**Background**

An integrator fits out hospital and public-health laboratories with molecular testing lines. It needs a nucleic acid extraction workstation: a free-standing, enclosed cabinet on wheels that pipettes by itself and purifies nucleic acid with magnetic beads. Every site has its own protocol and its own uneven floor, so stations must be exchangeable on site.

**Goals**

- Work in 96-well plates of the SLAS footprint, 127.76 x 85.48 mm: capture beads, wash, shake warm, and keep the eluate cold.
- Take at least 24 barcoded sample tubes, 13 x 75 mm, per loading. Serve both a few tubes and a whole plate at once.
- Draw 0.9 ml per well in one stroke.
- Carry plates of up to 0.5 kg between stations.
- Bring a pipetting tool across the whole working area in under 4 s.
- One hand opens and shuts the front with no more than 50 N, and it stays open.

**Constraints**

- Floor space when shut, with screen and keyboard: 2,500 x 1,300 mm. Nothing rises above 2,200 mm, even when open.
- Passes a doorway 1,000 mm wide and 2,000 mm high with the operator's station taken off.
- Mass: 500 kg at most.
- Supply: 230 V, 1,000 W.
- The work surface carries 1,000 N and the keyboard's support 200 N. The screen has a VESA 100 mount.
- IEC 61010-1. No drive has power while the front is open. Spills stay away from the electrics. Chamber air leaves filtered, and the chamber is decontaminated between runs.
- 60 machines a year, at a works cost of at most 30,000 euros each.

# The design

**Two tools on one pair of rails**

The brief asks for two kinds of pipetting. Tubes want a few channels; washing wants all 96 wells at once. One carriage could hold both tools, but the large head would wait while the tubes are sampled. I use two arms: a narrow left one with eight channels, and a wide right one with 96 channels and a plate gripper.

To pass each other, the arms would need rail pairs at two heights. That would make the cabinet some 500 mm taller, too tall for the doorway. It would also double the rails and beams, and the cost aim decides against that. Both arms hang from the same two 20 mm rails. The price is that the sample racks, at the left end, are served by the left arm only.

The travel is 1,132 mm. A 20 mm ball screw with a 17 mm core, 1,625 mm between supports, whirls at about 13 turns a second. At 20 mm lead that is 260 mm/s, or 4.5 s across with its ramps, which is too slow. A thicker screw in fixed bearings would do, but costs more than a belt. A 15 mm toothed belt moves 100 mm per pulley turn. At 400 mm/s the right arm needs 1,132 / 400 + 0.2 = 3.0 s, the last part for speeding up and braking.

The gantry could hang from the cabinet's end frames, but those are welded sheet and need 3 mm of adjustment each way. It stands on posts on the deck instead, so rails and stations share one 12 mm aluminium plate, levelled on six inserts over the welded base.

**What each axis needs and gets**

I take 32 kg for the right arm and 28 kg for the left, both estimates, and count on 60% of a stepper's holding torque when it runs.

- X: 32 kg at 2 m/s² needs 64 N, plus drag. A 1.2 N m motor with a 5:1 gearhead gives 193 N.
- Y: even the whole arm at 1 m/s² needs 32 N. 0.25 N m through 3:1 gives 50 N.
- Z: the left screw has 10 mm lead and gives 385 N against less than 275 N of weight. The right one has 5 mm lead and gives 769 N. Pressing on 96 tips at about 2.5 N each takes 240 N. Both motors have power-off brakes.
- Plungers: a 2 mm lead screw gives 679 N, or 7 N for each of 96 pistons. Seal friction has to be tested against that.
- Gripper: two rubber pads at about 20 N hold 0.5 x 2 x 20 = 20 N, against 5 N of plate.
- Magnets: 226 N for a small plate, far more than it needs.

Pressing on tips also tilts the arm. The head's middle hangs 112 mm beside the upright spine, so 240 N makes 27 N m. A bare 10 mm spine would turn about 1.3 mrad, some 0.6 mm at the cones half a metre lower. A 24 x 40 bar under the spine and a gusset at each end take that moment to the top plate. At a Z stall the moment is 144 N m, which puts 0.65 kN on each of the four Y guide blocks, besides up to 0.45 kN from the thrust itself, which lies nearer the front pair.

Pistons of 5 mm run in O-rings. Before the ejector starts to move they have 53.2 mm of stroke: 19.6 mm² x 53.2 mm = 1,045 µl. The last 6.8 mm work the ejector, which crosses a gap and then pushes each tip at least 1.8 mm down its taper, so no extra motor is needed. That this frees every tip has to be tested. The eight channels stand at 9 mm and the tubes at 18 mm, so the left head takes four tips at a time and serves 32 tubes in eight draws. Spreading channels would be quicker, but would need another drive.

**Beads, heat and wet places**

A magnet under a deep-well plate is too far from the upper liquid. Instead, 24 round magnets rise between the wells, each between four, and stand 37 mm high beside the liquid. The gap to a well is 6.36 - 4 - 2 = 0.36 mm, so only plates with free-hanging round wells fit. Capture time needs testing.

The heated shaker and the cooler are bought units that stand on the deck and touch no carrier. Carriers sit on two dowels and are screwed from below with four screws, so a site can exchange them. The 96-channel head is too large for the tip chute and returns its tips to their rack.

Each cable that goes through the deck has its own sealed gland; the others pass outside its edge. The trough drains to a closed bottle. Breaker and supplies lie under an earthed cover, and the mains inlet has a closed box of its own.

**A front that lifts**

A vertical sash about 1,040 mm high would rise to 2,800 mm. A hood hinged under the roof stays at 1,950 mm and frees the whole width, though it swings 820 mm out in front.

Two 950 N gas springs act 62 mm from the hinge when it is open: 2 x 950 x 0.062 = 117 N m. The hood, estimated at 22 kg with its centre of mass 0.49 m out, pulls with about 105 N m. That margin is only 11%, so springs that weaken will have to be replaced. Before that is noticed, the hood could come down on someone. For release it needs a catch that holds it open without the springs and still lets one hand shut it. Still to be worked out is how the catch bears the hood's weight, 105 / 0.062 = 1.7 kN in the line of one spring, and how the hand on the handle, a metre from the hinge, frees it. When shut, the hood's weight wins by about 12 N m, or 12 N at the handle; on the way down the hand pushes with up to about 27 N. Two 250 N guard locks hold the lower corners. They and the stop button feed a safety relay that cuts the 48 V and the heat.

**Sixty a year**

At this number moulds and press tools don't pay. Skins are laser-cut and bent from 1.5 mm steel, or from aluminium on the arms, the hood, the roof and the upper rear. Chamber liners and carriers are 304 stainless. The base is 40 x 40 x 3 tube, sawn and welded. X beams and posts are stock T-slot profile.

Most parts that set accuracy are milled or routed from 6061. Both arms share spine, Y plate, Z plate and bearing supports, which makes 120 of each a year. Awkward small parts, such as the sample racks, are sintered from nylon. Only the pistons, 104 a machine and 6,240 a year, are worth cold heading. Motors with built-in drivers save a control cabinet.

**Cables, assembly and service**

Each arm gets two cables through a drag chain lying on its side on a shelf, one shelf above a cross beam and one below. Each Y cable rolls in a tray, and a guard keeps the Z loop off the ball screw.

The base is welded and wired first. The deck is fitted with posts and stations and then levelled; beams follow, then arms built on the bench. Liners, canopy, end frames, panels, doors, hood and console close it. The end frames have slots, so they follow the gantry and don't strain it. Arm covers come off in the finished machine. Bin, bottle and supplies are reached through the doors and the rear service panel.

**Against the brief**

The model's hood still lacks the catch.

- Plates: met; the nests are 128.3 x 86 mm, and a plate of 127.76 x 85.48 mm with its 0.5 mm tolerance is at most 128.26 x 85.98 mm. Warm shaking and a cold nest are there; extraction itself is to be tested.
- Exchangeable stations: met, with hand tools. The plate carrier comes out only after the shaker and its cable, and the cooled carrier only after its middle nest.
- Tubes: met, 32 against 24, past a barcode reader; the right rack goes in first, as the left one would hide it. A few tubes and whole plates: met by the two heads.
- 0.9 ml: met, 1,045 µl swept.
- 0.5 kg plate: met by the working above between the plate, cooled and reagent carriers; slip is to be tested. The reagent carrier, 152 mm wide, stands in the 280 mm between tip chute and plate carrier. Beside the sample racks its nests would lie 73 mm beyond the gripper, and just that much further in, the tip stand would leave the gripper's bracket no safe room. The controller takes wet tips past behind the carrier, so that they don't drip into the reagents. The left arm's way to the shaker then leads over the clean tip boxes at the back of the plate carrier. So after each draw its tips take in 50 µl of air, for which the stroke leaves 1,045 - 900 = 145 µl; that none drips is to be tested.
- Crossing: 3.0 s at most by calculation over an arm's own 1,132 mm, with its head already raised and the other arm parked. The left arm reaches every station, the cooled plate's last column with 150 - 135 = 15 mm to spare: with the plate and cooled carriers 150 mm further right, that column would lie 135 mm beyond it. The right arm doesn't reach the sample racks. Motor torque at 1,200 to 1,500 rpm is to be tested.
- Opening force: about 27 N at most by calculation, and the hood stays open with new springs; both are to be tested with aged ones. Staying open is missed once the springs are too weak to hold the hood, until the catch is worked out.
- Floor space: met, 2,260 x 1,170 mm of 2,500 x 1,300 mm. Height: met, 1,950 mm of 2,200 mm with the hood open.
- Doorway, 1,000 x 2,000 mm: met, 886 mm over handle and rear screws, 1,762 mm high. The console comes off with four screws and its cable.
- Mass: about 430 kg estimated from the drawn and bought parts, to be weighed; 70 kg of the 500 kg is left for what the estimate misses. The casters carry 250 kg each.
- Power: loads add up to about 800 W, so some 890 W from the mains at 90% efficiency; to be measured. All drives at full current would want 10.1 A from a 10 A supply. So while an arm travels in X, the controller cuts the current of both plunger motors, 0.8 A each, whose screws hold by themselves; that leaves 8.5 A.
- Deck, 1,000 N: to be tested. As a strip over 680 mm, with the load spread evenly, it bends about 0.25 mm; on six points it bends more. The posts stand 140 to 160 mm outside the outer inserts, so I also expect some bending as an arm nears an end; how far that shifts the cones has to be worked out before release.
- Keyboard, 200 N: about 23 MPa of bending in the console's tube at the wall; the sheet behind it is to be tested.
- VESA 100: met, four holes for M4 at 100 x 100 mm.
- Uneven floors: each caster has a levelling foot; whether its travel is enough isn't shown, and has to be set against the sites' floors.
- IEC 61010-1: missed at the hood, which can come down on someone until its catch is worked out; otherwise provided for, to be tested. Interlock, spills, filtered air and UV decontamination: provided for, to be tested.
- Cost: not costed; parts and labour have to be priced against the 30,000 euros before release. Shared rails, common arm parts, steppers and mostly tool-free processes serve it.

design.py (build123d, millimetres) builds the pieces and their assembly, and ends with product, the parts list, where each made piece names the folder of its shop programs. Its other words: bodies: what moves as one, the first standing still; joins: how the copies of a body hold; joints: a tree, each at 0 in the pose drawn; stops: copies that meet at the end of a range; loops: pins that close a linkage; couples: gears, screws, belts and cables; followers: pushed along until they touch; springs: their two ends; cables: drawn only; order: each copy with the way it comes from, and how far; show: about six seconds of the product at work; carries: the load of its use; yearly: how many are made in a year; spec: the ratings, loads, sizes and flows of such a product; drives: what moves each axis; tools: tool points with their payload. Part 1 of 7:

FILE: design.py
"""Nucleic acid extraction workstation: a cabinet on casters with two pipetting arms under a lifting hood."""

import math
from collections import defaultdict
from contextlib import contextmanager
from functools import cache
from itertools import cycle

from build123d import *


UP, DOWN, LEFT, RIGHT, FRONT, BACK = (0, 0, 1), (0, 0, -1), (-1, 0, 0), (1, 0, 0), (0, -1, 0), (0, 1, 0)


def grid(xs, ys, zs):
    """Every point with one of these x, y and z."""
    xs, ys, zs = ([v] if isinstance(v, (int, float)) else v for v in (xs, ys, zs))
    return [(x, y, z) for x in xs for y in ys for z in zs]


def row(count, pitch, middle=0):
    """Evenly spaced places about a middle."""
    return [middle + (k - (count - 1) / 2) * pitch for k in range(count)]


def pair(half, middle=0):
    return middle - half, middle + half


# ---------------------------------------------------------------- Standard parts
PITCH = {2.5: 0.45, 3: 0.5, 4: 0.7, 5: 0.8, 6: 1, 8: 1.25, 10: 1.5, 16: 1.5}
CLEARANCE = {2.5: 2.9, 3: 3.4, 4: 4.5, 5: 5.5, 6: 6.6, 8: 9}
COUNTERBORE = {2.5: 5, 3: 6.5, 4: 8, 5: 10}
CAP_HEAD = {2.5: (4.5, 2), 3: (5.5, 2.5), 4: (7, 3), 5: (8.5, 4), 6: (10, 5), 8: (13, 6)}  # ISO 4762: head, key
BUTTON_HEAD = {3: (5.7, 1.65, 2), 4: (7.6, 2.2, 2.5), 5: (9.5, 2.75, 3), 6: (10.5, 3.3, 4), 8: (14, 4.4, 5)}  # ISO 7380: head, height, key
CLINCH = {3: (4.2, 6.3, 1.5), 4: (5.4, 7.9, 2), 5: (6.4, 8.7, 2), 6: (8.7, 11, 4)}  # self-clinching nut: hole, body, height
RIVET_NUT = {4: (6.1, 10, 3.5), 5: (7.1, 11, 4), 6: (9.1, 13, 5)}  # flush rivet nut: hole, length, unthreaded part
LOCK_NUT = {3: (5.5, 2.4, 4), 4: (7, 3.2, 5), 5: (8, 4.7, 6.2), 6: (10, 5.2, 7), 8: (13, 6.8, 9.2)}  # ISO 10511: across flats, hexagon, height
COUNTERSUNK_HEAD = 2.24  # ISO 10642: head over thread
WIDE_WASHER = (6.4, 18, 1.6)  # ISO 7093 washer M6
GLAND_THREAD, GLAND_HEXAGON, GLAND_H = (16, 8), (19, 3.5), 25  # cable gland M16x1.5: across and long
POWER, MOTOR, SIGNAL, THIN, BEND = 7, 5, 4, 3, 3.6  # the cables' diameters; bend radius over diameter
LEAD_IN = 0.5
BIG_MOTOR, BIG_HOLES, BIG_PILOT, BIG_FLANGE = 56.4, pair(23.57), 38.1, 5  # NEMA 23
SMALL_MOTOR, SMALL_HOLES, SMALL_PILOT = 42.3, pair(15.5), 22  # NEMA 17
TINY_MOTOR, TINY_HOLES = 28, pair(11.5)  # NEMA 11
PILOT_SEAT = BIG_PILOT + 0.1
X_MOTOR_L, Y_MOTOR_L, Z_MOTOR_L, P_MOTOR_L, GRIP_MOTOR_L, LIFT_MOTOR_L = 140, 90, 120, 76, 50, 68  # with gearhead, encoder, driver and brake
X_GEAR, X_SHAFT, Y_GEAR, Y_SHAFT, GEAR_EFFICIENCY = 5, 12, 3, 8, 0.95  # planetary gearheads, whose bearings take the belts' pull
# Profile guides: rail width and height, hole, counterbore and its depth, pitch; block width, length, top, underside, holes across and along, thread and its depth
GUIDE_20 = dict(w=20, h=15.5, hole=6, bore=9.5, sunk=8.5, pitch=60, wide=42, long=69, top=28, under=6, across=32, along=32, m=5, deep=7)
GUIDE_15 = dict(w=15, h=10, hole=3.5, bore=6, sunk=4.5, pitch=40, wide=32, long=42, top=16, under=4, across=25, along=20, m=3, deep=4)
GUIDE_9 = dict(w=9, h=6.5, hole=3.5, bore=6, sunk=3.5, pitch=20, wide=20, long=29, top=10, under=2, across=15, along=10, m=3, deep=3)
BEARING_D, BEARING_W, BEARING_BORE, BEARING_SHOULDER = 22, 7, 8, 19  # 608 and 708
BUMPER, DOWEL, DOWEL_L, DOWEL_OUT, STOP_PIN, PIN_L = 12, 6, 12, 4.5, 8, 22
STOP_GAP, PIN_SEAT, STOP_SEAT = (BUMPER + STOP_PIN) / 2, DOWEL - 0.02, STOP_PIN - 0.03
DOWEL_SLOT_W, DOWEL_SLOT_L = DOWEL + 0.04, DOWEL + 2  # for an ISO 2338 dowel, 6 m6; the width holds within 0.02
SMALL_DOWEL, SMALL_SEAT, SMALL_SLIP = 4, 3.98, 4.02
SMALL_SLOT_W, SMALL_SLOT_L = SMALL_DOWEL + 0.04, SMALL_DOWEL + 1  # for an ISO 2338 dowel, 4 m6; the width holds within 0.02
SHORT_STANDOFF, TALL_STANDOFF, LONG_STANDOFF = 25, 65, 95
CLIP_RISE, CLIP_REACH, CLIP_FOOT = 10, 10, 2  # cable clip: its eye above the base and beside the screw
RING, RING_WALL, RING_REACH = (44, 56), 2, 13  # cable ring: its opening, and how far it stands beside its screw
PLATE_L, PLATE_W, PLATE_H, PLATE_FLANGE, WELL_PITCH = 127.76, 85.48, 44, 2.5, 9  # ANSI/SLAS 1, 3 and 4 microplate
COLUMNS, ROWS = row(12, WELL_PITCH), row(8, WELL_PITCH)

# ---------------------------------------------------------------- Cabinet
WIDTH, DEPTH, TOP = 1800, 800, 1760
TOP_R, FOOT_R, SKIN, STIFF = 170, 40, 1.5, 2
END_W, RIM_W, RECESS = 130, 42, 40
OPENING, FACE, SEAM = WIDTH / 2 - END_W, DEPTH / 2, 0.5
SKIN_X = OPENING - 1.5  # the skins between the end frames leave room for paint and weld tolerance
CASTER_H, CASTER_X, CASTER_Y, CASTER_HOLES, CASTER_PLATE = 102, 780, 258, pair(35), 5
WHEEL_D, WHEEL_W, WHEEL_TRAIL = 75, 30, 36
GUSSET_T, GUSSET_X, GUSSET_Y = 10, (-52, 80), (-52, 92)
TUBE, TUBE_WALL, TUBE_R = 40, 3, 5
FRAME_X, FRAME_Y = WIDTH / 2 - RECESS, 360
FRAME_LOW = CASTER_H + GUSSET_T
BOTTOM, FLOOR_Z = FRAME_LOW - SKIN, FRAME_LOW + TUBE
DOOR_LOW, DOOR_HIGH, SILL_LOW = 212, 672, 718
TUBE_Y, TUBE_X = FRAME_Y - TUBE / 2, FRAME_X - TUBE / 2
SKIN_SCREWS, FRAME_SCREWS, LUG_Y = row(4, 460), row(3, 650), pair(112)
RETURN, SHORT_RETURN = 72, 46  # how far the skins wrap under the frame
JAMB_W, SILL_SET_BACK, SILL_LIP = 25, 25, 23
SILL_HOLE = 4.8  # ISO 273 coarse for M4; the guard locks' M3 pass freely
SIDE_LOW, SIDE_Y, SIDE_LAP = 150, FACE - RIM_W, 8
VENT_Z, VENT_COLUMNS, VENT_ROWS, VENT_D = (683, 795), row(32, 21), row(8, 11, 746), 7
VENT_WINDOWS, VENT_WINDOW_Z = [(-332, -132), (-92, 92), (132, 332)], (702, 789)
PORT_Y, PORT_Z, PORT_W, PORT_H = -184, 478, 104, 300
PORT_SCREWS, PORT_FAN, PORT_INLET, PORT_DATA = (pair(42), pair(140)), 94, -47, -112
CORD_CLIP = 38, 14
PORT_EARTH = 15
INLET_BOX, INLET_BOX_WALL, INLET_BOX_EAR, INLET_BOX_STUDS, INLET_L = (95, 60, 60), 2, 12, (pair(20), pair(36, PORT_INLET)), 55
INLET_GLAND_X, INLET_GLANDS = 80, {POWER: 12, THIN: -12}  # under the box: for the mains cable and the earth lead
PORT_FAN_SIZE, PORT_FAN_T, PORT_FAN_HOLES, INLET_CUT, DATA_D = 60, 20, pair(25), (28, 48), 22
STOP_X, STOP_Z, POWER_Z, STOP_D, POWER_D = -842, 884, 945, 22, 19
LUG_W, LUG_T, LUG_REACH, LUG_H, LUG_STUD_Z = 30, 3, 40, 42, 25
STUD_PLATE, STUD_PLATE_T = (44, 36), 2
LUG_SLOT, LUG_PLAY, TOP_LUG_SCREW, TOP_LUG_HOLE, KEY_HOLE = 8, 3, 24, 11, 18  # the end frames are set by so much each way
DOOR_GAP, DOOR_DEPTH, PIVOT_IN, PIVOT_D = 3, 22, 10.5, 8
PIVOT_X, DOOR_H = OPENING - 3.5 - PIVOT_IN, DOOR_HIGH - DOOR_LOW - 2 * DOOR_GAP
DOOR_END, DOOR_SWING = PIVOT_X - 2, 2 * math.degrees(math.atan((OPENING - PIVOT_X) / PIVOT_IN))
PULL_X, PULL_L, PULL_W, PULL_RIM = 63, 143, 53, 4
CATCH_X, CATCH_SCREWS, CATCH_Y = pair(45), pair(15), DOOR_DEPTH + 9
DOOR_LEDGE, WAIST_LEDGE, STRIKER = 45, 38, (30, 2, 16)
STAY_REACH, STAY_DOOR_Y, STAY_LEDGE_Y = 150, 3, 30  # where a door's stay and earth lead are fixed
STAY_LOOP, DOOR_LEAD_LOOP = 61, 85  # how far each hangs back into the cabinet; the lead is slack when the stay is taut
SERVICE, SERVICE_Z, SERVICE_LAP, SERVICE_SCREWS, SERVICE_VENT_Z = (1360, 300), 450, 24, row(4, 420), (315, 385)
REAR_EARTH, SERVICE_EARTH = (600, 250), (560, 430)  # earth studs on the two panels that shut the mains gear in: x and z
REAR_SEAM, REAR_LEDGE, REAR_SCREWS = 1520, 26, row(6, 290)
ROOF_FRONT, ROOF_SCREWS, ROOF_SIDE_SCREWS = -152, row(5, 350), (0, 150)
HEADER_T, HEADER_LOW, HEADER_DEPTH, HEADER_LIP = 3, 1712, 70, 32
HEADER_WINDOWS, HEADER_WINDOW = [s * (125 + 217 * k) for s in (-1, 1) for k in range(3)], (195, 16)
CHEEK_X, CHEEK_Y, CHEEK_NOTCH, CHEEK_FOOT = OPENING - 4, (-245, 195), (-192, -22), 34
CHEEK_SCREW_X, CHEEK_SCREWS, CHEEK_LIP = 12, (-220, 20, 160), 26  # the screws stand close to the wall, which the gas springs pull up
UV_L, UV_Y, LAMP_L, LAMP_Y, LAMP_SCREWS = 1366, -134, 1250, -102, row(3, 560)
LAMP_DROP = {"UV lamp": 12, "LED lamp": 21}

# ---------------------------------------------------------------- Hood, drawn shut about its hinge
HINGE_Y, HINGE_Z, HOOD_OPEN = -165, 1750, 78
HOOD_X, HOOD_THICK, PANE_T, HOOD_SKIN, CHEEK_T = 765, 22, 5, 2, 10
HOOD_FRONT, HOOD_TOP, HOOD_LOW, HOOD_REAR = -FACE - HINGE_Y, TOP - HINGE_Z, SILL_LOW + 3 - HINGE_Z, -6
HOOD_INSIDE = PANE_T + HOOD_SKIN
WINDOW_X, WINDOW_Z, HOOD_RAIL_W, HOOD_RAIL_LOW = 685, (-900, -220), 40, -1020
HINGE_X, HINGE_W, HINGE_SCREWS, HINGE_BAR = row(3, 700), 40, pair(11), (40, 6)
HINGE_LEAF_Y, HINGE_LEAF_T, HINGE_BLOCK_Z = -28, 5, -20
HANDLE_L, HANDLE_D, HANDLE_WALL, HANDLE_OFF, HANDLE_Z = 860, 28, 2, 66, -980
HANDLE_POSTS, POST_D, POST_SPIGOT, HANDLE_CAP = pair(320), 14, 10, (34, 22)
HANDLE_PAD = (80, 6, 60)
STRUT_FOOT, STRUT_HEAD, STRUT_EYE = (-352, 1634), (-58, -25), 10  # the eyes are two strokes and 85 apart
STRUT_X = HOOD_X - CHEEK_T
STRUT_TUBE, STRUT_TUBE_L, STRUT_ROD = 22, 130, 10  # as thick as a spring must be to hold this hood
STRUT_NECK, STRUT_GUIDE, STRUT_PISTON, STRUT_WALL = 20, 18, 12, 1.5
STRUT_BRACKET_T, STRUT_BRACKET_W, STRUT_BRACKET_SCREW, STRUT_INSERT = 12, 22, 812, 10
REST_X, REST_Z, REST = STRUT_X - HOOD_RAIL_W / 2, -990, (10, SILL_SET_BACK - HOOD_THICK, 50)

# ---------------------------------------------------------------- Chamber and gantry
DECK_Z, DECK_T, DECK_X, DECK_FRONT = 778, 12, 850, -372
LEVEL_D, LEVEL_SUNK = 16, 8
SLOT, CORE_D, POST_TAP = 40, 6.8, 22  # 40 series T-slot profile
SLOT_SHAPE = [(4.1, 0), (4.1, 4), (8.2, 4), (8.2, 9.5), (4.5, 13)]  # half a slot: across, deep
FRONT_POST, REAR_POST = (OPENING + SLOT / 2, DECK_FRONT + SLOT / 2), (OPENING + SLOT, FRAME_Y - SLOT)
POST_CORES = [FRONT_POST, *[(x, y) for x in pair(SLOT / 2, REAR_POST[0]) for y in pair(SLOT / 2, REAR_POST[1])]]
BEAM_Z, CAP_T, BEAM_Y, BEAM_BOLT_X = 1597, 12, (-290, 240), 810
POST_L = BEAM_Z - CAP_T - DECK_Z
X_RAIL_Y, X_RAIL_L, X_RAIL_HOLES = [y + SLOT / 2 for y in BEAM_Y], 1530, row(26, GUIDE_20["pitch"])
NUT_BAR, NUT_BAR_L, NUT_BAR_HOLES = (16, 5), 760, row(13, GUIDE_20["pitch"])
X_LANES, X_MOTOR_X, X_IDLER_X, X_BELT_Z = (-165, -100), -812, 813, 10.5
X_PULLEY_D, X_BELT_W, X_BELT_T, X_LEAD = 30.7, 15, 2, 100  # HTD 5M, 20 teeth
IDLER_W, IDLER_FLANGE, IDLER_LIFT, IDLER_SLOT = 18, 36, 1.5, (16, 8.4)
BELT_SLACK = 0.3  # belts are drawn without their teeth
CHAIN_Y, CHAIN_W, CHAIN_H, CHAIN_PITCH, CHAIN_R, CHAIN_LINKS = -46, 18, 36, 26, 38, 24
CHAIN_BEND_X, CHAIN_GAP, CHAIN_EAR, CHAIN_END_EAR_H, CHAIN_SCREWS = (-704, 715), 23, 19, 14, pair(CHAIN_PITCH / 2)
CHAIN_BEAM, CHAIN_BEAM_Y, CHAIN_BEAM_LIFT, CHAIN_BEAM_X = (40, 30, 2), -53, 24, 830
CHAIN_SHELF_X, CHAIN_SHELF_Y, CHAIN_SHELF_LIP, CHAIN_SHELF_DROP = 763, (-73, 41), 10, 38
CHAIN_SHELF_SCREWS, CHAIN_SHELF_SCREW_Y = row(6, 290), -64
TOP_LUG_Y = (-218, 112)
X_SENSOR, X_SENSOR_REACH, SENSOR_LEAD_X, SENSOR_LEAD_HOLE = (784, 85), 34, 808, 9
LINER_Y, LINER_TOP, LINER_FOOT, LINER_SCREWS = 330, 1540, 24, row(5, 360)
LINER_HOLE, LINER_PITCH, LINER_ROWS, LINER_COUNTS = 11, 27, row(6, 24, 1400), (37, 38, 39, 39, 38, 37)
LINER_FADE = ((330, LINER_HOLE), (400, 9), (OPENING, 7))  # the holes get smaller toward the ends of the band
SIDE_LINER_FRONT, SIDE_LINER_SCREWS = -340, (-235, 10, 180)
PLENUM_X, PLENUM_H, PLENUM_DEPTH, PLENUM_Z, PLENUM_FOOT, PLENUM_SCREWS = 560, 170, 40, 1400, 18, row(4, 340)
FAN, FAN_T, FAN_SUNK, FAN_X, FAN_HOLES = 120, 25, 4, pair(280), pair(52.5)

# ---------------------------------------------------------------- Arms: x from the spine's inner face, z from its top edge
ARM_W, ARM_LEFT = (156, 212), (-738, 548)
ARM_FRONT, ARM_SEAM, ARM_REAR, ARM_LOW, ARM_R = -362, -250, 293, 1065, 16
TRIM_IN, PANEL_IN, PANEL_DOWN, TRIM_T, PANEL_NOTCH = 13, 19, 61, 2, 12
TOP_PLATE_T, SPINE_T, SPINE_H, SPINE_FRONT = 12, 10, 252, -356
ARM_Z = BEAM_Z - GUIDE_20["top"] - TOP_PLATE_T
ARM_RIGHT, ARM_TOP, COVER_LOW = SPINE_T + SKIN, TOP_PLATE_T + SKIN, ARM_LOW - ARM_Z
NOSE_Y, NOSE_SCREW_Y, ARCH_END = -296, -345, -304
X_BLOCK_X = 38
SPINE_SCREWS, SPINE_DOWELS, SPINE_DOWEL_DEPTH = (-195, -132, -75, 0, 55, 110, 185), (-165, 150), PIN_L - TOP_PLATE_T + 1
COVER_FLANGE_Y, COVER_FLANGE_W, COVER_TOP_SCREWS = (-200, 230), 18, (-132, 75, 180)  # a key reaches each past the belts and the chain shelves
COVER_SCREWS_Y, CAP_SCREW_Y, COVER_SCREWS_Z = (-200, 228), -275, (-60, -242)
BUFFER_Y, BUFFER_BAR, BUFFER_Z, BUFFER_SHORT, BUFFER_D, BUFFER_L = -222, (20, 30), 18, 30, 20, 25
X_CLAMP_W, X_CLAMP_T, X_CLAMP_FOOT, X_CLAMP_SCREWS, X_CLAMP_GRIP = 50, 3, 25, pair(15), pair(13)
FACE_SCREW_IN, FACE_SCREWS_Z, FACE_TAB = 8.5, (-112, -407), (15, 20)
ARM_GUSSET_T, ARM_GUSSET_REACH, ARM_GUSSET_SCREWS_X, ARM_GUSSET_SCREWS_Z = 4, 125, (-102, -28), (-25, -160, -220)
SPINE_REAR, SPINE_BAR, SPINE_BAR_SCREWS = ARM_REAR - SKIN - ARM_GUSSET_T, (24, 40), row(7, 88, -50)
LOOP_TRAY_Y, LOOP_TRAY_LIP, LOOP_TRAY_X, LOOP_TRAY_SCREWS, LOOP_CLIP = (-290, 262), 15, 5.5, (-270, -90, 180), (-4, -20)
CABLE_HOLE, SPINE_CLIP, FEED_HOLE, FEED_D = (-CLIP_RISE, 222), (245, -205), (-5, 245), 11
Y_RAIL_Z, Y_RAIL_L, Y_RAIL_MID = (-117, -227), 560, -70
Y_RAIL_HOLES = row(14, GUIDE_15["pitch"])
Y_RAIL_SCREWS = [Y_RAIL_MID + Y_RAIL_HOLES[k] for k in (0, 2, 4, 6, 7, 9, 11, 13)]
Y_ENDS, Y_AT, Y_STOP_Z, Y_PIN_Y, Y_SENSOR_Y = (-293, 107), -150, -172, 20, 195
Y_MOTOR_Y, Y_IDLER_Y, Y_BRACKET_Z, Y_BRACKET_T, Y_BRACKET_SCREW_Z = 265, -338, -37, 3, -16
Y_BRACKET_W, Y_IDLER_BRACKET_W, Y_BRACKET_SCREWS, Y_IDLER_SCREWS = 44, 30, pair(14), pair(7)
Y_PULLEY_D, Y_BELT_W, Y_BELT_T, Y_BELT_Z, Y_LEAD = 14.5, 9, 1.3, -18, 48  # 3GT, 16 teeth; the belt works at up to 180 N
SPINE_WINDOWS_Y, SPINE_WINDOW_Z = ((-180, -50), (-20, 110)), (-200, -144)

# Y carriage: x from its outer face, y from the head's middle, z from its top edge
Y_PLATE_T, Y_PLATE_Y, Y_PLATE_H, Y_PLATE_DOWN = 10, (-56, 108), 437, 40
Y_FACE = -GUIDE_15["top"] - Y_PLATE_T
Y_BELT_X = Y_FACE - Y_BELT_T - Y_PULLEY_D / 2
Y_BLOCKS, Y_EAR, Y_EAR_H, Y_CLAMP_SCREWS, Y_CLAMP_GRIP = (-33, 79), (10, 50), 37, pair(10, 30), pair(8)
WING_Y, WING_H, Y_CLIP, WING_CLIP = 176, 150, (70, -268), (152, -305)
PLUGS = {"supply": (-23, -29), "motor 1": (-23, -9), "motor 2": (-23, 10), "motor 3": (-23, 29), "sensor 1": (23, -32), "sensor 2": (23, -19), "sensor 3": (23, -6),
         "output 1": (23, 6), "output 2": (23, 16), "output 3": (23, 26), "output 4": (23, 35.5)}  # on the node board
BOARD, BOARD_T, BOARD_HOLES, BOARD_AT, BOARD_LIFT = (60, 100), 1.6, (pair(25), pair(45)), (142, -377), 5
Z_RAIL_Y, Z_RAIL_L, Z_RAIL_MID, Z_TRAVEL = pair(36), 430, -222, 300
Z_RAIL_HOLES = row(11, GUIDE_15["pitch"])
Z_RAIL_SCREWS = [Z_RAIL_MID + z for z in Z_RAIL_HOLES[::2]]
Z_SCREW_X, Z_SCREW_Y, Z_SCREW_D, Z_LEADS = -42, 86, 12, (10, 5)
SUPPORT_DEPTH, SUPPORT_W, SUPPORT_H, SHELF_T, LOWER_SUPPORT_H, LOWER_SEAT_Z = 62, 44, 30, 8, 20, 6
BEARING_FLOAT = 1.5  # room under the ball screw's floating bearing
SUPPORT_SCREWS, SUPPORT_SCREWS_Z, RETAINER_SCREWS, RETAINER_T = pair(16), (-7, -23), pair(15.5), 3
Z_BELT_CENTRES, Z_BELT_ANGLE, Z_PULLEY_D, Z_BELT_W, Z_BELT_T, Z_BELT_Z = 61.5, 18, 22.2, 9, 1.5, 20  # HTD 3M, 24 teeth
Z_MOTOR_X = -Z_BELT_CENTRES * math.sin(math.radians(Z_BELT_ANGLE))
Z_MOTOR_Y = Z_BELT_CENTRES * math.cos(math.radians(Z_BELT_ANGLE))
Z_TAKE_UP, Z_PULLEY_SEAT, Z_THREAD_L = (-4.5, 1.5), 6, 6  # the motor slides in to fit the belt and out to tension it
GUARD_W, GUARD_SCREWS_Z = 20, (-22, LOWER_SUPPORT_H / 2 - Y_PLATE_H)
Z_STOP_Y, Z_SENSOR = 11, (-11, -28)

# Z carriage: x from its outer face, z from its top edge
Z_PLATE_T, Z_PLATE_Y, Z_PLATE_H, Z_PLATE_DOWN, Z_BLOCKS, Z_PIN_Z = 8, 54, 385, 12, (-21, -101), -108
Z_FACE = -GUIDE_15["top"] - Z_PLATE_T
RIB_T, RIB_DEPTH, RIB_Z, RIB_DEEP_Z = 4, 58, (-365, -68), (-300, -95)
RIB_SCREWS, RIB_CLIP = (-78, -135, -215, -295, -355), (-52, -110)
Z_STOPS = (Z_PIN_Z - Z_PLATE_DOWN + STOP_GAP, Z_PIN_Z - Z_PLATE_DOWN - Z_TRAVEL - STOP_GAP)
NUT_D, NUT_HOLES, NUT_FLANGE_T, HOUSING_DEPTH, HOUSING_H, HOUSING_TOP = 24, pair(11.3), 10, 34, 32, -22
HOUSING_SCREWS, HOUSING_SCREWS_Z = pair(17), (-8, -24)
HEAD_X, HEAD_Z = 62, -310
P_TRAVEL, P_LEAD, P_BRACKET_Z, P_BRACKET_T, P_BRACKET_SCREWS = 60, 2, -69, 15, pair(12)
P_RAIL_L, P_RAIL_MID, P_RAIL_HOLES, P_BLOCK_Z, P_SENSOR = 105, -137.5, row(3, GUIDE_15["pitch"]), -109, (-27, -101)
P_NUT_FLANGE, P_NUT_BODY, P_NUT_CIRCLE, P_NUT_Z, P_SCREW_L = (22, 4), (10.2, 14), 16, -132, 140  # flanged Tr8x2 nut, and the seat of its flange
SLIDE_W, SLIDE_EAR, SLIDE_FACES, SLIDE_LEDGE, SLIDE_BORE = 36, (32, 16), (12, 14.5), (-13, 14), 10.5  # faces under and over the nut's ledge; its end and thickness

# Heads: from the middle of the 96-channel block's top face
BLOCK_H, BORE_D, PISTON_D, PISTON_HEAD, PISTON_IN = 75, 5.2, 5, (7, 2.5), 4
PISTON_FLOAT = 0.4  # each piston finds its own bore
CYLINDER_D, SEAT_L, O_RING, O_RING_SEAT = 5.5, 14, 1, (6.6, 1.2)
SEAL_T, PISTON_PLATE_T, PISTON_PLATE_Z, EJECT, EJECTOR_T = 4, 8, 81, 6, 3
PUSH_Z = PISTON_PLATE_Z + PISTON_PLATE_T
SLIDE_LOW = HEAD_Z + PUSH_Z + PISTON_PLATE_T
ROD_D, ROD_WASHER, SPRING_L, SPRING_D, SPRING_WIRE = 5, (3.2, 9, 0.8), 20, 7.4, 0.7
SPRING_COILS, SPRING_FREE, EJECTOR_STEPS = 7, 26, ((1, 8), (2, 4))
CONE_SPIGOT, CONE_SHANK, CONE_TIP, CONE_LAND, CONE_BORE = (5.225, 8), (6, 7), (5.4, 4.6, 10), 2.5, 2
HEAD_SCREWS_Y, HEAD_SCREWS_Z, HEAD_DOWELS, HEAD_DOWEL_Z, SLIDE_SCREWS = pair(18), (-13, -38, -63), pair(30), -38, ((18, 36), pair(9))
HEAD_DOWEL_DEPTH = DOWEL_OUT + 0.5
ROW_X, BLOCK_WINDOW = 42, (6, 30)  # the row of eight channels stands close to the Z plate, so as to reach the cooled plate's last column
HEADS = (  # the 8- and the 96-channel head: block and plate outline, channels, push rods, screws, and dowels (place, length, top)
    dict(left=-10, x=pair(12, ROW_X), y=47, wells=[(ROW_X, y) for y in ROWS], rods=[(ROW_X, y) for y in pair(41)], screws=[(x, y) for x in pair(7.5, ROW_X) for y in pair(27)],
         pins=([(ROW_X + 7.5, y) for y in pair(36)], 12, SEAL_T - 0.5), stops=([(0, y) for y in pair(20)], 40, PUSH_Z - P_TRAVEL)),
    dict(left=-HEAD_X, x=pair(HEAD_X), y=38, wells=[(x, y) for x in COLUMNS for y in ROWS], rods=[(x, 0) for x in pair(57)],
         screws=[*[(x, y) for x in pair(57) for y in pair(30)], *[(x, y) for x in pair(18) for y in pair(27)]],
         pins=([(-57, -13.5), (57, 13.5)], 30, PISTON_PLATE_Z - P_TRAVEL)))
GRIP_RAIL_Z, GRIP_RAIL_L, GRIP_RAIL_HOLES, GRIP_SCREW, GRIP_LEAD = -58, 95, row(4, GUIDE_9["pitch"]), (-67.5, -34), 1
GRIP_SHUT, GRIP_TRAVEL, GRIP_AT, FINGER_T, PAD = 75, 15, 10, 2.5, (40, 1.5, 15)
JAW_Y, FINGER_Y, FINGER_X = GUIDE_9["long"] / 2, GRIP_SHUT / 2 + PAD[1], -HEAD_X - GUIDE_9["top"]
FINGER_Z, FINGER_LOW, GRIP_NUT_SCREWS = (-88, -66), -115, pair(5.5)
GRIP_FLANGE_Y, GRIP_FLANGE_T, GRIP_BRACKET_SCREWS, GRIP_BRACKET_Z = FINGER_Y + FINGER_T + GRIP_TRAVEL, 6, (9, 21), -12

# ---------------------------------------------------------------- Deck modules: z from the deck
NEST, NEST_POCKET, NEST_FLOOR, NEST_H, NEST_SCREWS = (132, 96), (128.3, 86), 5, 14, pair(45)
NEST_RIM, NEST_CORNER, MAGNET_NEST_SCREWS, NEST_POCKET_R, NEST_LEAD_IN = 3, 20, pair(38), 1.6, 1.2
NEST_PITCH, CARRIER_FRONT, CARRIER_FOOT = (135, 100), -302, 20
CARRIERS = {  # middle, width, length, height, columns and rows of nests
    "plate": dict(x=163.5, w=272, l=304, h=88, columns=2, rows=3),
    "cooled": dict(x=382, w=136, l=304, h=88, columns=1, rows=3),  # the left arm just reaches its last column
    "reagent": dict(x=-90, w=152, l=198, h=51, columns=1, rows=2)}  # its screws stay clear of the cross tube under the deck
GRIP_BAR, GRIP_BAR_R, GRIP_BAR_Z = (28, 32), 9, 29
MAGNET_AT, SHAKER_AT, BULK_AT = (-NEST_PITCH[0] / 2, 0), (NEST_PITCH[0] / 2, 0), (NEST_PITCH[0] / 2, -NEST_PITCH[1])
MAGNET, MAGNET_TRAVEL, MAGNET_SUNK = (4, 50), 45, 6  # raised, the magnets stand 37 high beside the wells, in which 1 ml stands 33
MAGNET_POSTS = row(6, 2 * WELL_PITCH), row(4, 2 * WELL_PITCH)  # each between four wells
WELL, WELL_CONE, WELL_WALL, ADAPTER, DRIP_COLLAR = 8, (1, 6), 0.6, (112, 76, 5), (24, 30, 12)
LIFT_PLATE, LIFT_Z, LIFT_RODS, LIFT_ROD_D, LIFT_SCREWS, LIFT_NUT_SCREWS = (112, 66, 8), 33, pair(42), 8, pair(12), pair(8.5)
ROD_SEAT, LIFT_ROD_L = LIFT_ROD_D - 0.03, 90
MODULE_PAD, MODULE_SCREWS, MODULE_GAP, MODULE_RISE = (112, 76), (pair(45), pair(30)), 2, 1  # shaker and cooler touch no carrier
LOCK_TRAVEL, LOCK_JAW, LOCK_RACK, LOCK_RACK_Z = 2, (80, 3, 5), (4, 12), (-4, -1.5)  # the shaker's plate lock: a jaw's length, thickness and top, and its rack
LOCK_SHAFT = (4, 12)  # of the pinion between the racks
COOLER_VENTS, COOLER_VENT, COOLER_VENT_Z = row(7, 10), (6, 50), 37
STAND, STAND_AT, TIP_WINDOW, STAND_WINDOW = (137, 200, 124), (-485.5, 0), (114, 78), (60, 16, 102)
TIP_RACK_Y, TIP_COLLARS = pair(52), 9
TIP_REACH, TIP_SEATED, TIP_OVER_FLOOR = 92, 9, 2  # a 1000 microlitre tip ends so far under its cone, which enters it so far
SAMPLE_COLUMNS, SAMPLE_ROWS, CONE_WAY = COLUMNS[:8], ROWS[::2], 7  # tips at the sample tubes' pitch, four to a column, and holes for the bare cones between them
STAND_SKIRT, FINGER_SLOT = 50, (46, 13)
CHUTE, CHUTE_AT, CHUTE_Z, CHUTE_FLANGE, CHUTE_SCREWS = (100, 150, 2), (-326, -25), (-162, 132), (148, 166), pair(64)
TROUGH, TROUGH_WALL, TROUGH_AT, SPOUT_D, SPOUT_L, HOSE_D = (120, 90, 90), 2.5, (-326, 105), 12, 30, 14
RACK, RACK_Y, RACK_LANES, RACK_TUBES, SAMPLE_TUBE = (18, 294, 55), -15, pair(10.5), row(16, 2 * WELL_PITCH), (13, 75)
RACK_FLOOR, RACK_HANDLE, RACK_WINDOW = 8, 32, 7
TRACK_X, TRACK_Y, TRACK_W, TRACK_H, TRACK_FLOOR, TRACK_LANE, TRACK_SCREWS = -669.5, (-328, 142), 46, 9, 5, RACK[0] + 0.5, (-310, 115)
READER_AT, READER, READER_SCREWS = (-765, -215), (40, 28, 60), pair(20)
SWITCHES_AT, SWITCH, SWITCH_SCREWS = [(x, -362) for x in pair(REST_X)], (18, 40, 24), pair(25)  # a guard lock at each lower corner of the hood
ARMATURE, ARMATURE_PAD, ARMATURE_SCREWS, ARMATURE_Z = (36, 7, 16), 2, pair(11), DECK_Z + 16 - HINGE_Z
SIDE_BAY_X, GROMMET_D, CONSOLE_HOLE = -805, 20, 24
DECK_WAYS = {  # each cable passes the deck in a sealed gland of its own: place and diameter
    "x1": ((SIDE_BAY_X, X_LANES[0]), POWER), "x2": ((SIDE_BAY_X, X_LANES[1]), POWER), "reader": ((SIDE_BAY_X, READER_AT[1]), SIGNAL), "console": ((SIDE_BAY_X, -300), MOTOR),
    "shaker": ((231, -60), MOTOR), "cooler": ((382, -60), MOTOR), "magnet": ((105, -55), THIN), "left lock": ((SIDE_BAY_X, -265), SIGNAL), "right lock": ((-SIDE_BAY_X, -300), SIGNAL)}

# ---------------------------------------------------------------- Base interior
TRAY_AT, TRAY, TRAY_FOOT, TRAY_SCREWS = (420, 15), (720, 530, 20), 20, pair(300)
DIN_Y, DIN_L, DIN_X, DIN_SCREWS = 150, 600, -40, row(3, 250)  # 35 mm top-hat rail, EN 60715
DIN_UNITS = {  # place along the rail, width, length, height
    "Breaker": (-250, 36, 85, 75), "Drive supply": (-175, 86, 125, 128), "Logic supply": (-85, 63, 125, 113), "Thermal supply": (-7, 63, 125, 113),
    "Contactor": (65, 45, 80, 85), "Safety relay": (112, 45, 100, 115), "Terminal block": (190, 100, 55, 45), "Earth block": (265, 50, 55, 45)}
COMPUTER, COMPUTER_AT, COMPUTER_SCREWS, BASE_BOARD_AT = (220, 170, 70), (190, -130), (pair(120), pair(60)), (-200, -130)
EARTH_X, EARTH_Y, DECK_EARTH, MAGNET_SENSOR_Y = -330, row(4, 40), (65, -45), 28
COVER_X, COVER_Y, COVER_H, COVER_FOOT, COVER_DAM, COVER_EARTH = pair(380, TRAY_AT[0]), (-285, 394), 240, 20, (346, 15), (250, 150)
REAR_RINGS, REAR_RING_Z, SIDE_RINGS, SIDE_RING_X, WAIST_EARTH = (-720, -370, -20, 330, 745), 671, (-40, 250), -790, -720
BIN, BIN_STAND_H, BIN_STAND_LEG, BIN_STAND_LIP, BIN_STAND_FOOT = (300, 320, 400), 60, 60, 15, 18
BOTTLE, BOTTLE_AT, SPILL_TRAY = (170, 300), (-630, 130), (240, 380, 64)

# ---------------------------------------------------------------- Console: x along the screen, y behind the column's front face
CONSOLE_AT, CONSOLE_YAW = (-1031, -478), -30
MONITOR, SCREEN, MONITOR_Z, VESA, VESA_T = (540, 45, 322), (476, 268), 1232, pair(50), 3  # VESA 100
SCREEN_LAP, SCREEN_ROOM, VESA_PLATE = 5, 1.5, 120
TONGUE_W, TONGUE_SLOTS, TONGUE_SLOT = 66, row(3, 18), (7, 23)
COLUMN, COLUMN_Z = (60, 30, 2), (801, 1300)
BOOM_Z, WALL_PLATE, WALL_Y, WALL_SCREWS = 1135, (100, 160, 6), -300, (pair(35), pair(60))
BACKING, MONITOR_LEAD_Z = (150, 400, 6), 1090
HOLDER, HOLDER_Z, HOLDER_SCREWS = (217, 45, 117), 924, (pair(15), (95,))
KEY_TRAY, KEY_TRAY_LIP, KEY_TRAY_RIM, KEYBOARD, KEYBOARD_SLOPE = (560, 215), 14, 10, (300, 130, 13), 16
KEY_TRAY_CORNER = 35, 66  # cut from each rear corner, so that the hood passes at more than a finger's width
TRAY_CROSS, TRAY_CROSS_T, TRAY_CROSS_Y = (500, 30), 10, -75


# ================================================================ Features


def facing(at, way):
    """The place at a point whose z axis points that way."""
    return Location(Plane(origin=at, z_dir=way))


def across(axis, at):
    """The sketch plane square to an axis: (y, z) across x, (x, z) across y, (x, y) across z."""
    return {"x": Plane.YZ.offset(at), "y": Plane.XZ.offset(-at), "z": Plane.XY.offset(at)}[axis]


def outline(plane, corners):
    """A sketch through corners (u, v), or (u, v, radius) where they are rounded."""
    points, turns = [Vector(*c[:2]) for c in corners], []
    for k, corner in enumerate(corners):
        at, r = points[k], corner[2] if len(corner) > 2 else 0
        back, on = (points[k - 1] - at).normalized(), (points[(k + 1) % len(points)] - at).normalized()
        half = math.radians(back.get_angle(on)) / 2
        reach = r / math.tan(half) if r else 0
        turns.append((at + back * reach, at + (back + on).normalized() * (r / math.sin(half) - r) if r else None, at + on * reach))
    with BuildSketch(plane) as sketch:
        with BuildLine():
            for (start, middle, end), (following, _, _) in zip(turns, turns[1:] + turns[:1]):
                if middle is not None:
                    ThreePointArc(start, middle, end)
                if (following - end).length > 1e-6:
                    Line(end, following)
        make_face()
    return sketch.sketch


def rectangle(us, vs, r=0):
    return [(us[0], vs[0], r), (us[1], vs[0], r), (us[1], vs[1], r), (us[0], vs[1], r)]


def prism(axis, span, corners, mode=Mode.ADD):
    """An outline extruded along an axis over a span."""
    extrude(outline(across(axis, span[0]), corners), amount=span[1] - span[0], dir={"x": RIGHT, "y": BACK, "z": UP}[axis], mode=mode)


def cut(axis, span, corners):
    prism(axis, span, corners, Mode.SUBTRACT)


def bent(axis, span, path, t, r=None):
    """A bent sheet along an axis. The metal lies to the left of the path; a third number at a corner is its own inside radius."""
    points = [Vector(*p[:2]) for p in path]
    ways = [(b - a).normalized() for a, b in zip(points, points[1:])]
    near, far = [], []
    for p, at, before, after in zip(path, points, ways[:1] + ways, ways + ways[-1:]):
        turn, inside = before.cross(after).Z, p[2] if len(p) > 2 else r or t
        other = at + Vector(-before.Y - after.Y, before.X + after.X) * (t / (1 + before.dot(after)))
        radii = (0, 0) if abs(turn) < 1e-9 else (inside + t, inside) if turn > 0 else (inside, inside + t)
        near.append((at.X, at.Y, radii[0]))
        far.append((other.X, other.Y, radii[1]))
    prism(axis, span, near + far[::-1])


def turned(profile, mode=Mode.ADD):
    """A profile of (radius, z) revolved about z."""
    revolve(outline(Plane.XZ, profile), Axis.Z, mode=mode)


def block(xs, ys, zs, mode=Mode.ADD):
    with Locations(tuple(sum(span) / 2 for span in (xs, ys, zs))):
        Box(*(abs(span[1] - span[0]) for span in (xs, ys, zs)), mode=mode)


def blocks(points, size, mode=Mode.ADD):
    with Locations(*points):
        Box(*size, mode=mode)


def bosses(points, way, d, length, mode=Mode.ADD):
    with Locations(*[facing(p, way) for p in points]):
        Cylinder(d / 2, length, align=(Align.CENTER, Align.CENTER, Align.MIN), mode=mode)


def holes(points, way, d, depth):
    bosses(points, way, d, depth, Mode.SUBTRACT)


def screw_holes(points, way, m, depth, sunk=0):
    """Clearance holes, counterbored if the heads are sunk."""
    holes(points, way, CLEARANCE[m], depth)
    if sunk:
        holes(points, way, COUNTERBORE[m], sunk)


def clinch_holes(points, way, m, depth):
    holes(points, way, CLINCH[m][0], depth)


def rivet_holes(points, way, m, depth):
    holes(points, way, RIVET_NUT[m][0], depth)


def blind_threads(points, way, m, depth):
    """Tapped holes whose drill goes three pitches deeper."""
    holes(points, way, m, depth)
    holes(points, way, round(m - PITCH[m] + 0.01, 1), depth + 3 * PITCH[m])


def dowel_holes(points, way, depth, d=DOWEL, point=0.3):
    """Reamed holes that end in the drill's point."""
    holes(points, way, d, depth)
    with Locations(*[facing(p, way) * Pos(0, 0, depth) for p in points]):
        Cone(d / 2, 0, point * d, align=(Align.CENTER, Align.CENTER, Align.MIN), mode=Mode.SUBTRACT)


def dowel_slot(points, way, depth, length, width):
    """For the second of two dowels; it points at the first."""
    first, second = (Vector(p) for p in points)
    with BuildSketch(Plane(second, x_dir=second - first, z_dir=way)) as sketch:
        SlotOverall(length, width)
    extrude(sketch.sketch, amount=depth, mode=Mode.SUBTRACT)


def dowel_seats(points, way, depth):
    """For two dowels: a reamed hole places the piece, and a slot that points at the hole keeps it from turning."""
    dowel_holes(points[:1], way, depth)
    dowel_slot(points, way, depth, DOWEL_SLOT_L, DOWEL_SLOT_W)
    chamfer(edges(Select.LAST).group_by(Axis(points[1], way))[0], LEAD_IN)


def countersinks(points, way, d, depth, mouth):
    """Holes that open at 90 degrees to a wider mouth."""
    holes(points, way, d, depth)
    with Locations(*[facing(p, way) for p in points]):
        Cone(mouth / 2, d / 2, (mouth - d) / 2, align=(Align.CENTER, Align.CENTER, Align.MIN), mode=Mode.SUBTRACT)


def seat(at, way, d, depth):
    """A bore with a lead-in chamfer."""
    countersinks([at], way, d, depth, d + 2 * LEAD_IN)


def slot(us, vs):
    """The corners of a slot with round ends."""
    return rectangle(us, vs, min(us[1] - us[0], vs[1] - vs[0]) / 2)


def box_tube(axis, span, w, h, wall, r):
    prism(axis, span, rectangle(pair(w / 2), pair(h / 2), r))
    cut(axis, span, rectangle(pair(w / 2 - wall), pair(h / 2 - wall), r - wall))


def hexagon(across_flats):
    r = across_flats / math.sqrt(3)
    return [(r * math.cos(math.radians(a)), r * math.sin(math.radians(a))) for a in range(0, 360, 60)]


def level(points, z):
    return [(x, y, z) for x, y in points]

def slot_profile(nx, ny):
    """Outline, voids and core holes of a T-slot profile of nx by ny modules."""
    edge = []
    for count, depth, (ux, uy) in ((nx, ny, (1, 0)), (ny, nx, (0, 1)), (nx, ny, (-1, 0)), (ny, nx, (0, -1))):
        side = [(-count * SLOT / 2 + 2, 0)]
        for middle in row(count, SLOT):
            side += [(middle - a, d) for a, d in SLOT_SHAPE] + [(middle + a, d) for a, d in SLOT_SHAPE[::-1]]
        side.append((count * SLOT / 2 - 2, 0))
        edge += [(a * ux + (depth * SLOT / 2 - d) * uy, a * uy - (depth * SLOT / 2 - d) * ux) for a, d in side]
    arm = [(8.5, 16.5), (8.5, 9.5), (12.5, 5)]
    if nx == ny == 2:
        quarter = [(36.5, 8.5), (29.5, 8.5), (25, 12.5), (12.5, 12.5), (12.5, 25), (8.5, 29.5), (8.5, 36.5)]
        voids = [[(x * c - y * s, x * s + y * c) for c, s in ((1, 0), (0, 1), (-1, 0), (0, -1)) for x, y in quarter]]
    elif nx == 2:
        half = [(x, -y) for x, y in arm] + arm[::-1]
        voids = [half + [(-x, -y) for x, y in half]]
    else:
        voids = []
    return edge, voids, [(x, y) for x in row(nx, SLOT) for y in row(ny, SLOT)]


def extrusion(axis, length, nx, ny):
    edge, voids, cores = slot_profile(nx, ny)
    prism(axis, pair(length / 2), edge)
    for void in voids:
        cut(axis, pair(length / 2), void)
    if axis == "z":
        holes(level(cores, -length / 2), UP, CORE_D, length)
    else:
        holes([(-length / 2, y, z) for y, z in cores], RIGHT, CORE_D, length)


# ================================================================ Base frame


@cache
def make_long_tube():
    with BuildPart() as part:
        box_tube("x", pair(FRAME_X), TUBE, TUBE, TUBE_WALL, TUBE_R)
        rivet_holes(grid(SKIN_SCREWS, 0, -TUBE / 2), UP, 5, TUBE_WALL)
        rivet_holes(grid(FRAME_SCREWS, 0, TUBE / 2), DOWN, 6, TUBE_WALL)
    return part.part


@cache
def make_cross_tube():
    with BuildPart() as part:
        box_tube("y", pair(FRAME_Y - TUBE), TUBE, TUBE, TUBE_WALL, TUBE_R)
        rivet_holes(grid(0, LUG_Y, TUBE / 2), DOWN, 6, TUBE_WALL)
    return part.part


@cache
def make_upright():
    with BuildPart() as part:
        box_tube("z", (0, SILL_LOW - FLOOR_Z), TUBE, TUBE, TUBE_WALL, TUBE_R)
        holes([(-TUBE / 2, 0, TUBE)], RIGHT, 4.5, TUBE_WALL)  # vent
    return part.part


@cache
def make_gusset():
    with BuildPart() as part:
        prism("z", pair(GUSSET_T / 2), rectangle(GUSSET_X, GUSSET_Y, 6))
        holes(grid(CASTER_HOLES, CASTER_HOLES, GUSSET_T / 2), DOWN, 8, GUSSET_T)
    return part.part


def tray_feet(z):
    return grid(TRAY_SCREWS, pair(TRAY[1] / 2 + TRAY_FOOT / 2 + 1), z)


def cover_feet(z):
    """Of the electrical cover: along its front and its left wall."""
    return grid(row(3, 340, TRAY_AT[0]), COVER_Y[0] + 8 - COVER_FOOT, z) + grid(COVER_X[0] + 8 - COVER_FOOT, pair(250), z)


def bin_stand_feet(z):
    return grid(pair(BIN[0] / 2 + 1 + STIFF + BIN_STAND_FOOT - 7), pair(BIN[1] / 2 - BIN_STAND_LEG / 2), z)


def floor_nuts(z):
    return moved(tray_feet(z), TRAY_AT) + cover_feet(z) + moved(bin_stand_feet(z), CHUTE_AT)


@cache
def make_floor():
    with BuildPart() as part:
        prism("z", (0, STIFF), rectangle(pair(FRAME_X - TUBE - 2), pair(FRAME_Y - 2), 5))
        screw_holes(grid(FRAME_SCREWS, pair(TUBE_Y), 0), UP, 6, STIFF)
        clinch_holes(floor_nuts(0), UP, 4, STIFF)
    return part.part


def about(centre, xs, ys, z):
    """A pattern of points about a centre in plan."""
    return [(centre[0] + x, centre[1] + y, z) for x, y, z in grid(xs, ys, z)]


def plate_nuts(z):
    """By thread: for the node board, for the rail and the computer, and for the earth leads."""
    return {3: about(BASE_BOARD_AT, *BOARD_HOLES, z), 4: about((DIN_X, DIN_Y), DIN_SCREWS, 0, z) + about(COMPUTER_AT, *COMPUTER_SCREWS, z), 5: grid(EARTH_X, EARTH_Y, z)}


@cache
def make_electrical_plate():
    y, h = TRAY[1] / 2, TRAY[2]
    with BuildPart() as part:
        bent("x", pair(TRAY[0] / 2), [(-y - TRAY_FOOT, 0), (-y + STIFF, 0), (-y + STIFF, h - STIFF), (y - STIFF, h - STIFF), (y - STIFF, 0), (y + TRAY_FOOT, 0)], STIFF)
        screw_holes(tray_feet(0), UP, 4, STIFF)
        for m, points in plate_nuts(h).items():
            clinch_holes(points, DOWN, m, STIFF)
    return part.part


@cache
def make_electrical_cover():
    """Shuts the mains gear off from the waste and from the deck's drips. It takes a key to remove; the cables come down behind the dam on its roof."""
    (x0, x1), (y0, y1), h, (dam_y, dam_h), relief = COVER_X, COVER_Y, COVER_H, COVER_DAM, 2 * SKIN
    with BuildPart() as part:
        bent("x", (x0 + relief, x1 - relief), [(dam_y - SKIN, h + dam_h), (dam_y - SKIN, h), (y0, h), (y0, SKIN), (y0 - COVER_FOOT, SKIN)], SKIN)
        bent("y", (y0 + relief, dam_y - relief), [(x1, SEAM), (x1, h), (x0, h), (x0, SKIN), (x0 - COVER_FOOT, SKIN)], SKIN)
        for wall, end in (((x0, x0 + SKIN), y1), ((x1 - SKIN, x1), FACE - JAMB_W - 2)):
            block(wall, (dam_y - relief, end), (2 * relief, h - 2 * relief))
        blocks(grid(x1, row(20, 20), h - 70), (10, 5, 80), Mode.SUBTRACT)  # air outlet
        screw_holes(cover_feet(0), UP, 4, SKIN)
        holes([(x0, *COVER_EARTH)], RIGHT, 4, SKIN)  # for the earth stud
    return part.part


@cache
def make_bin_stand():
    """Holds the bin close under the chute, and high enough to slide out over the kick panel."""
    x, y, h, lip = BIN[0] / 2 + 1 + STIFF, BIN[1] / 2, BIN_STAND_H, BIN_STAND_H + BIN_STAND_LIP
    with BuildPart() as part:
        block(pair(x - 2 * STIFF), pair(y), (h - STIFF, h))
        for legs in ((-y, BIN_STAND_LEG - y), (y - BIN_STAND_LEG, y)):
            bent("y", legs, [(x + BIN_STAND_FOOT, STIFF), (x, STIFF), (x, h), (-x, h), (-x, STIFF), (-x - BIN_STAND_FOOT, STIFF)], STIFF)
        bent("y", pair(y - BIN_STAND_LEG - STIFF), [(-x - STIFF, lip), (-x - STIFF, h - STIFF), (x + STIFF, h - STIFF), (x + STIFF, lip)], STIFF)
        bent("x", pair(x / 2), [(0, h - STIFF), (y + 2 * STIFF, h - STIFF), (y + 2 * STIFF, lip)], STIFF)
        screw_holes(bin_stand_feet(0), UP, 4, STIFF)
    return part.part


# ================================================================ Skins: y from the outer face inward


def under_frame(height, ledge):
    """A skin that wraps under the frame, rises and ends in a ledge; notched for the caster gussets."""
    bent("x", pair(SKIN_X), [(ledge, height), (0, height), (0, 0, FOOT_R - SKIN), (RETURN, 0)], SKIN)
    blocks(grid(pair(OPENING), SHORT_RETURN + 20, 0), (2 * (OPENING - CASTER_X - GUSSET_X[0] + 4), 40, 10), Mode.SUBTRACT)
    screw_holes(grid(SKIN_SCREWS, FACE - TUBE_Y, 0), UP, 5, SKIN)


def catch_screws(z):
    return grid([x + s for x in CATCH_X for s in CATCH_SCREWS], CATCH_Y, z)


def stay_screws(z):
    return grid(pair(PIVOT_X - STAY_REACH), STAY_LEDGE_Y, z)


@cache
def make_kick_panel():
    height = DOOR_LOW - BOTTOM
    with BuildPart() as part:
        under_frame(height, DOOR_LEDGE)
        clinch_holes(grid(pair(PIVOT_X), PIVOT_IN, height), DOWN, 5, SKIN)
        clinch_holes(stay_screws(height), DOWN, 4, SKIN)
        clinch_holes(catch_screws(height), DOWN, 3, SKIN)
    return part.part


@cache
def make_waist_rail():
    height = SILL_LOW - DOOR_HIGH
    with BuildPart() as part:
        bent("x", pair(SKIN_X), [(RETURN, height), (0, height), (0, 0), (WAIST_LEDGE, 0)], SKIN)
        screw_holes(grid(SKIN_SCREWS, FACE - TUBE_Y, height), DOWN, 5, SKIN)
        clinch_holes(grid(pair(PIVOT_X), PIVOT_IN, 0), UP, 5, SKIN)
        clinch_holes([*stay_screws(0), (WAIST_EARTH, STAY_LEDGE_Y, 0)], UP, 4, SKIN)
    return part.part


def switch_screws(z):
    return [p for at in SWITCHES_AT for p in about(at, SWITCH_SCREWS, 0, z)]


@cache
def make_sill():
    with BuildPart() as part:
        bent("x", pair(SKIN_X), [(SILL_LIP, SKIN), (0, SKIN), (0, SILL_LOW - DECK_Z)], SKIN)
        holes(grid(SKIN_SCREWS, SILL_LIP - 9, 0) + moved(switch_screws(0), (0, FACE - SILL_SET_BACK)), UP, SILL_HOLE, SKIN)
    return part.part


@cache
def make_door():
    x0, x1, y0, y1, z = -PIVOT_IN, DOOR_END, -PIVOT_IN, DOOR_DEPTH - PIVOT_IN, DOOR_H / 2
    with BuildPart() as part:
        bent("x", (x0 + 2 * SKIN, x1 - 2 * SKIN), [(y1, z), (y0, z), (y0, -z), (y1, -z)], SKIN)
        bent("z", pair(z - 2 * SKIN), [(x0, y1), (x0, y0), (x1, y0), (x1, y1)], SKIN)
        cut("y", (y0, y0 + SKIN), slot(pair(PULL_W / 2 - PULL_RIM, PIVOT_X - PULL_X), pair(PULL_L / 2 - PULL_RIM)))
        holes([(0, 0, -z)], UP, PIVOT_D + 0.2, DOOR_H)
        holes([(STAY_REACH, STAY_DOOR_Y, -z)], UP, 4, DOOR_H)  # for clinch studs
    return part.part


@cache
def make_door_striker():
    w, t, h = STRIKER
    with BuildPart() as part:
        prism("y", (-t, 0), rectangle(pair(w / 2), pair(h / 2), 1))
    return part.part


def service_screws(y, z):
    return grid(SERVICE_SCREWS, y, pair((SERVICE[1] + SERVICE_LAP) / 2, z))


def ring_studs(y, z):
    """On the lower rear panel, whose x runs to the left."""
    return grid([-x for x in REAR_RINGS], y, z)


@cache
def make_lower_rear_panel():
    height = SILL_LOW - BOTTOM
    with BuildPart() as part:
        under_frame(height, RETURN)
        screw_holes(grid(SKIN_SCREWS, FACE - TUBE_Y, height), DOWN, 5, SKIN)
        screw_holes(grid(REAR_SCREWS, REAR_LEDGE - 10, height), DOWN, 3, SKIN)
        cut("y", (0, SKIN), rectangle(pair(SERVICE[0] / 2), pair(SERVICE[1] / 2, SERVICE_Z - BOTTOM), 8))
        clinch_holes(service_screws(0, SERVICE_Z - BOTTOM), BACK, 3, SKIN)
        holes(ring_studs(0, REAR_RING_Z - BOTTOM), BACK, 4, SKIN)
        holes([(-REAR_EARTH[0], 0, REAR_EARTH[1] - BOTTOM)], BACK, 4, SKIN)  # for the earth stud
    return part.part


@cache
def make_service_panel():
    with BuildPart() as part:
        prism("y", (-SKIN, 0), rectangle(pair(SERVICE[0] / 2 + SERVICE_LAP), pair(SERVICE[1] / 2 + SERVICE_LAP), 8))
        blocks(grid(row(34, 15, -TRAY_AT[0]), 0, sum(SERVICE_VENT_Z) / 2 - SERVICE_Z), (6, 10, SERVICE_VENT_Z[1] - SERVICE_VENT_Z[0]), Mode.SUBTRACT)  # air inlet for the supplies
        screw_holes(service_screws(0, 0), FRONT, 3, SKIN)
        holes([(-SERVICE_EARTH[0], 0, SERVICE_EARTH[1] - SERVICE_Z)], FRONT, 4, SKIN)  # for the earth stud
    return part.part


@cache
def make_upper_rear_panel():
    height = REAR_SEAM - SEAM - SILL_LOW
    with BuildPart() as part:
        bent("x", pair(SKIN_X), [(0, height), (0, 0), (REAR_LEDGE, 0)], SKIN)
        clinch_holes(grid(REAR_SCREWS, REAR_LEDGE - 10, 0), UP, 3, SKIN)
        screw_holes(grid(REAR_SCREWS, 0, height + SEAM - 10), BACK, 3, SKIN)
        blocks(grid([x + s for x in FAN_X for s in row(11, 10)], 0, PLENUM_Z - SILL_LOW), (6, 10, FAN - 30), Mode.SUBTRACT)
    return part.part


def roof_screws(z):
    """On top of the roof, from its front edge."""
    return grid(ROOF_SCREWS, HEADER_LIP - 12, z) + grid(pair(CHEEK_X - CHEEK_LIP + 11), [y - ROOF_FRONT for y in ROOF_SIDE_SCREWS], z)


@cache
def make_roof():
    rear = FACE - ROOF_FRONT
    with BuildPart() as part:
        bent("x", pair(SKIN_X), [(rear, REAR_SEAM - TOP), (rear, 0, TOP_R - SKIN), (0, 0)], SKIN)
        screw_holes(roof_screws(0), DOWN, 4, SKIN)
        screw_holes(grid(REAR_SCREWS, rear, REAR_SEAM + 9 - TOP), FRONT, 3, SKIN)
    return part.part


def lamp_screws(z):
    return grid(LAMP_SCREWS, (UV_Y - ROOF_FRONT, LAMP_Y - ROOF_FRONT), z)


def hinge_block_screws(y):
    return grid([x + s for x in HINGE_X for s in HINGE_SCREWS], y, HINGE_Z + HINGE_BLOCK_Z - TOP)


@cache
def make_header():
    low = HEADER_LOW - TOP
    with BuildPart() as part:
        bent("x", pair(CHEEK_X), [(HEADER_LIP, -SKIN), (0, -SKIN), (0, low), (HEADER_DEPTH, low)], HEADER_T)
        blocks(grid(HEADER_WINDOWS, 0, (low - SKIN) / 2), (HEADER_WINDOW[0], 10, HEADER_WINDOW[1]), Mode.SUBTRACT)
        clinch_holes(roof_screws(-SKIN)[:len(ROOF_SCREWS)], DOWN, 4, HEADER_T)
        clinch_holes(hinge_block_screws(0), BACK, 5, HEADER_T)
        clinch_holes(lamp_screws(low), UP, 4, HEADER_T)
    return part.part
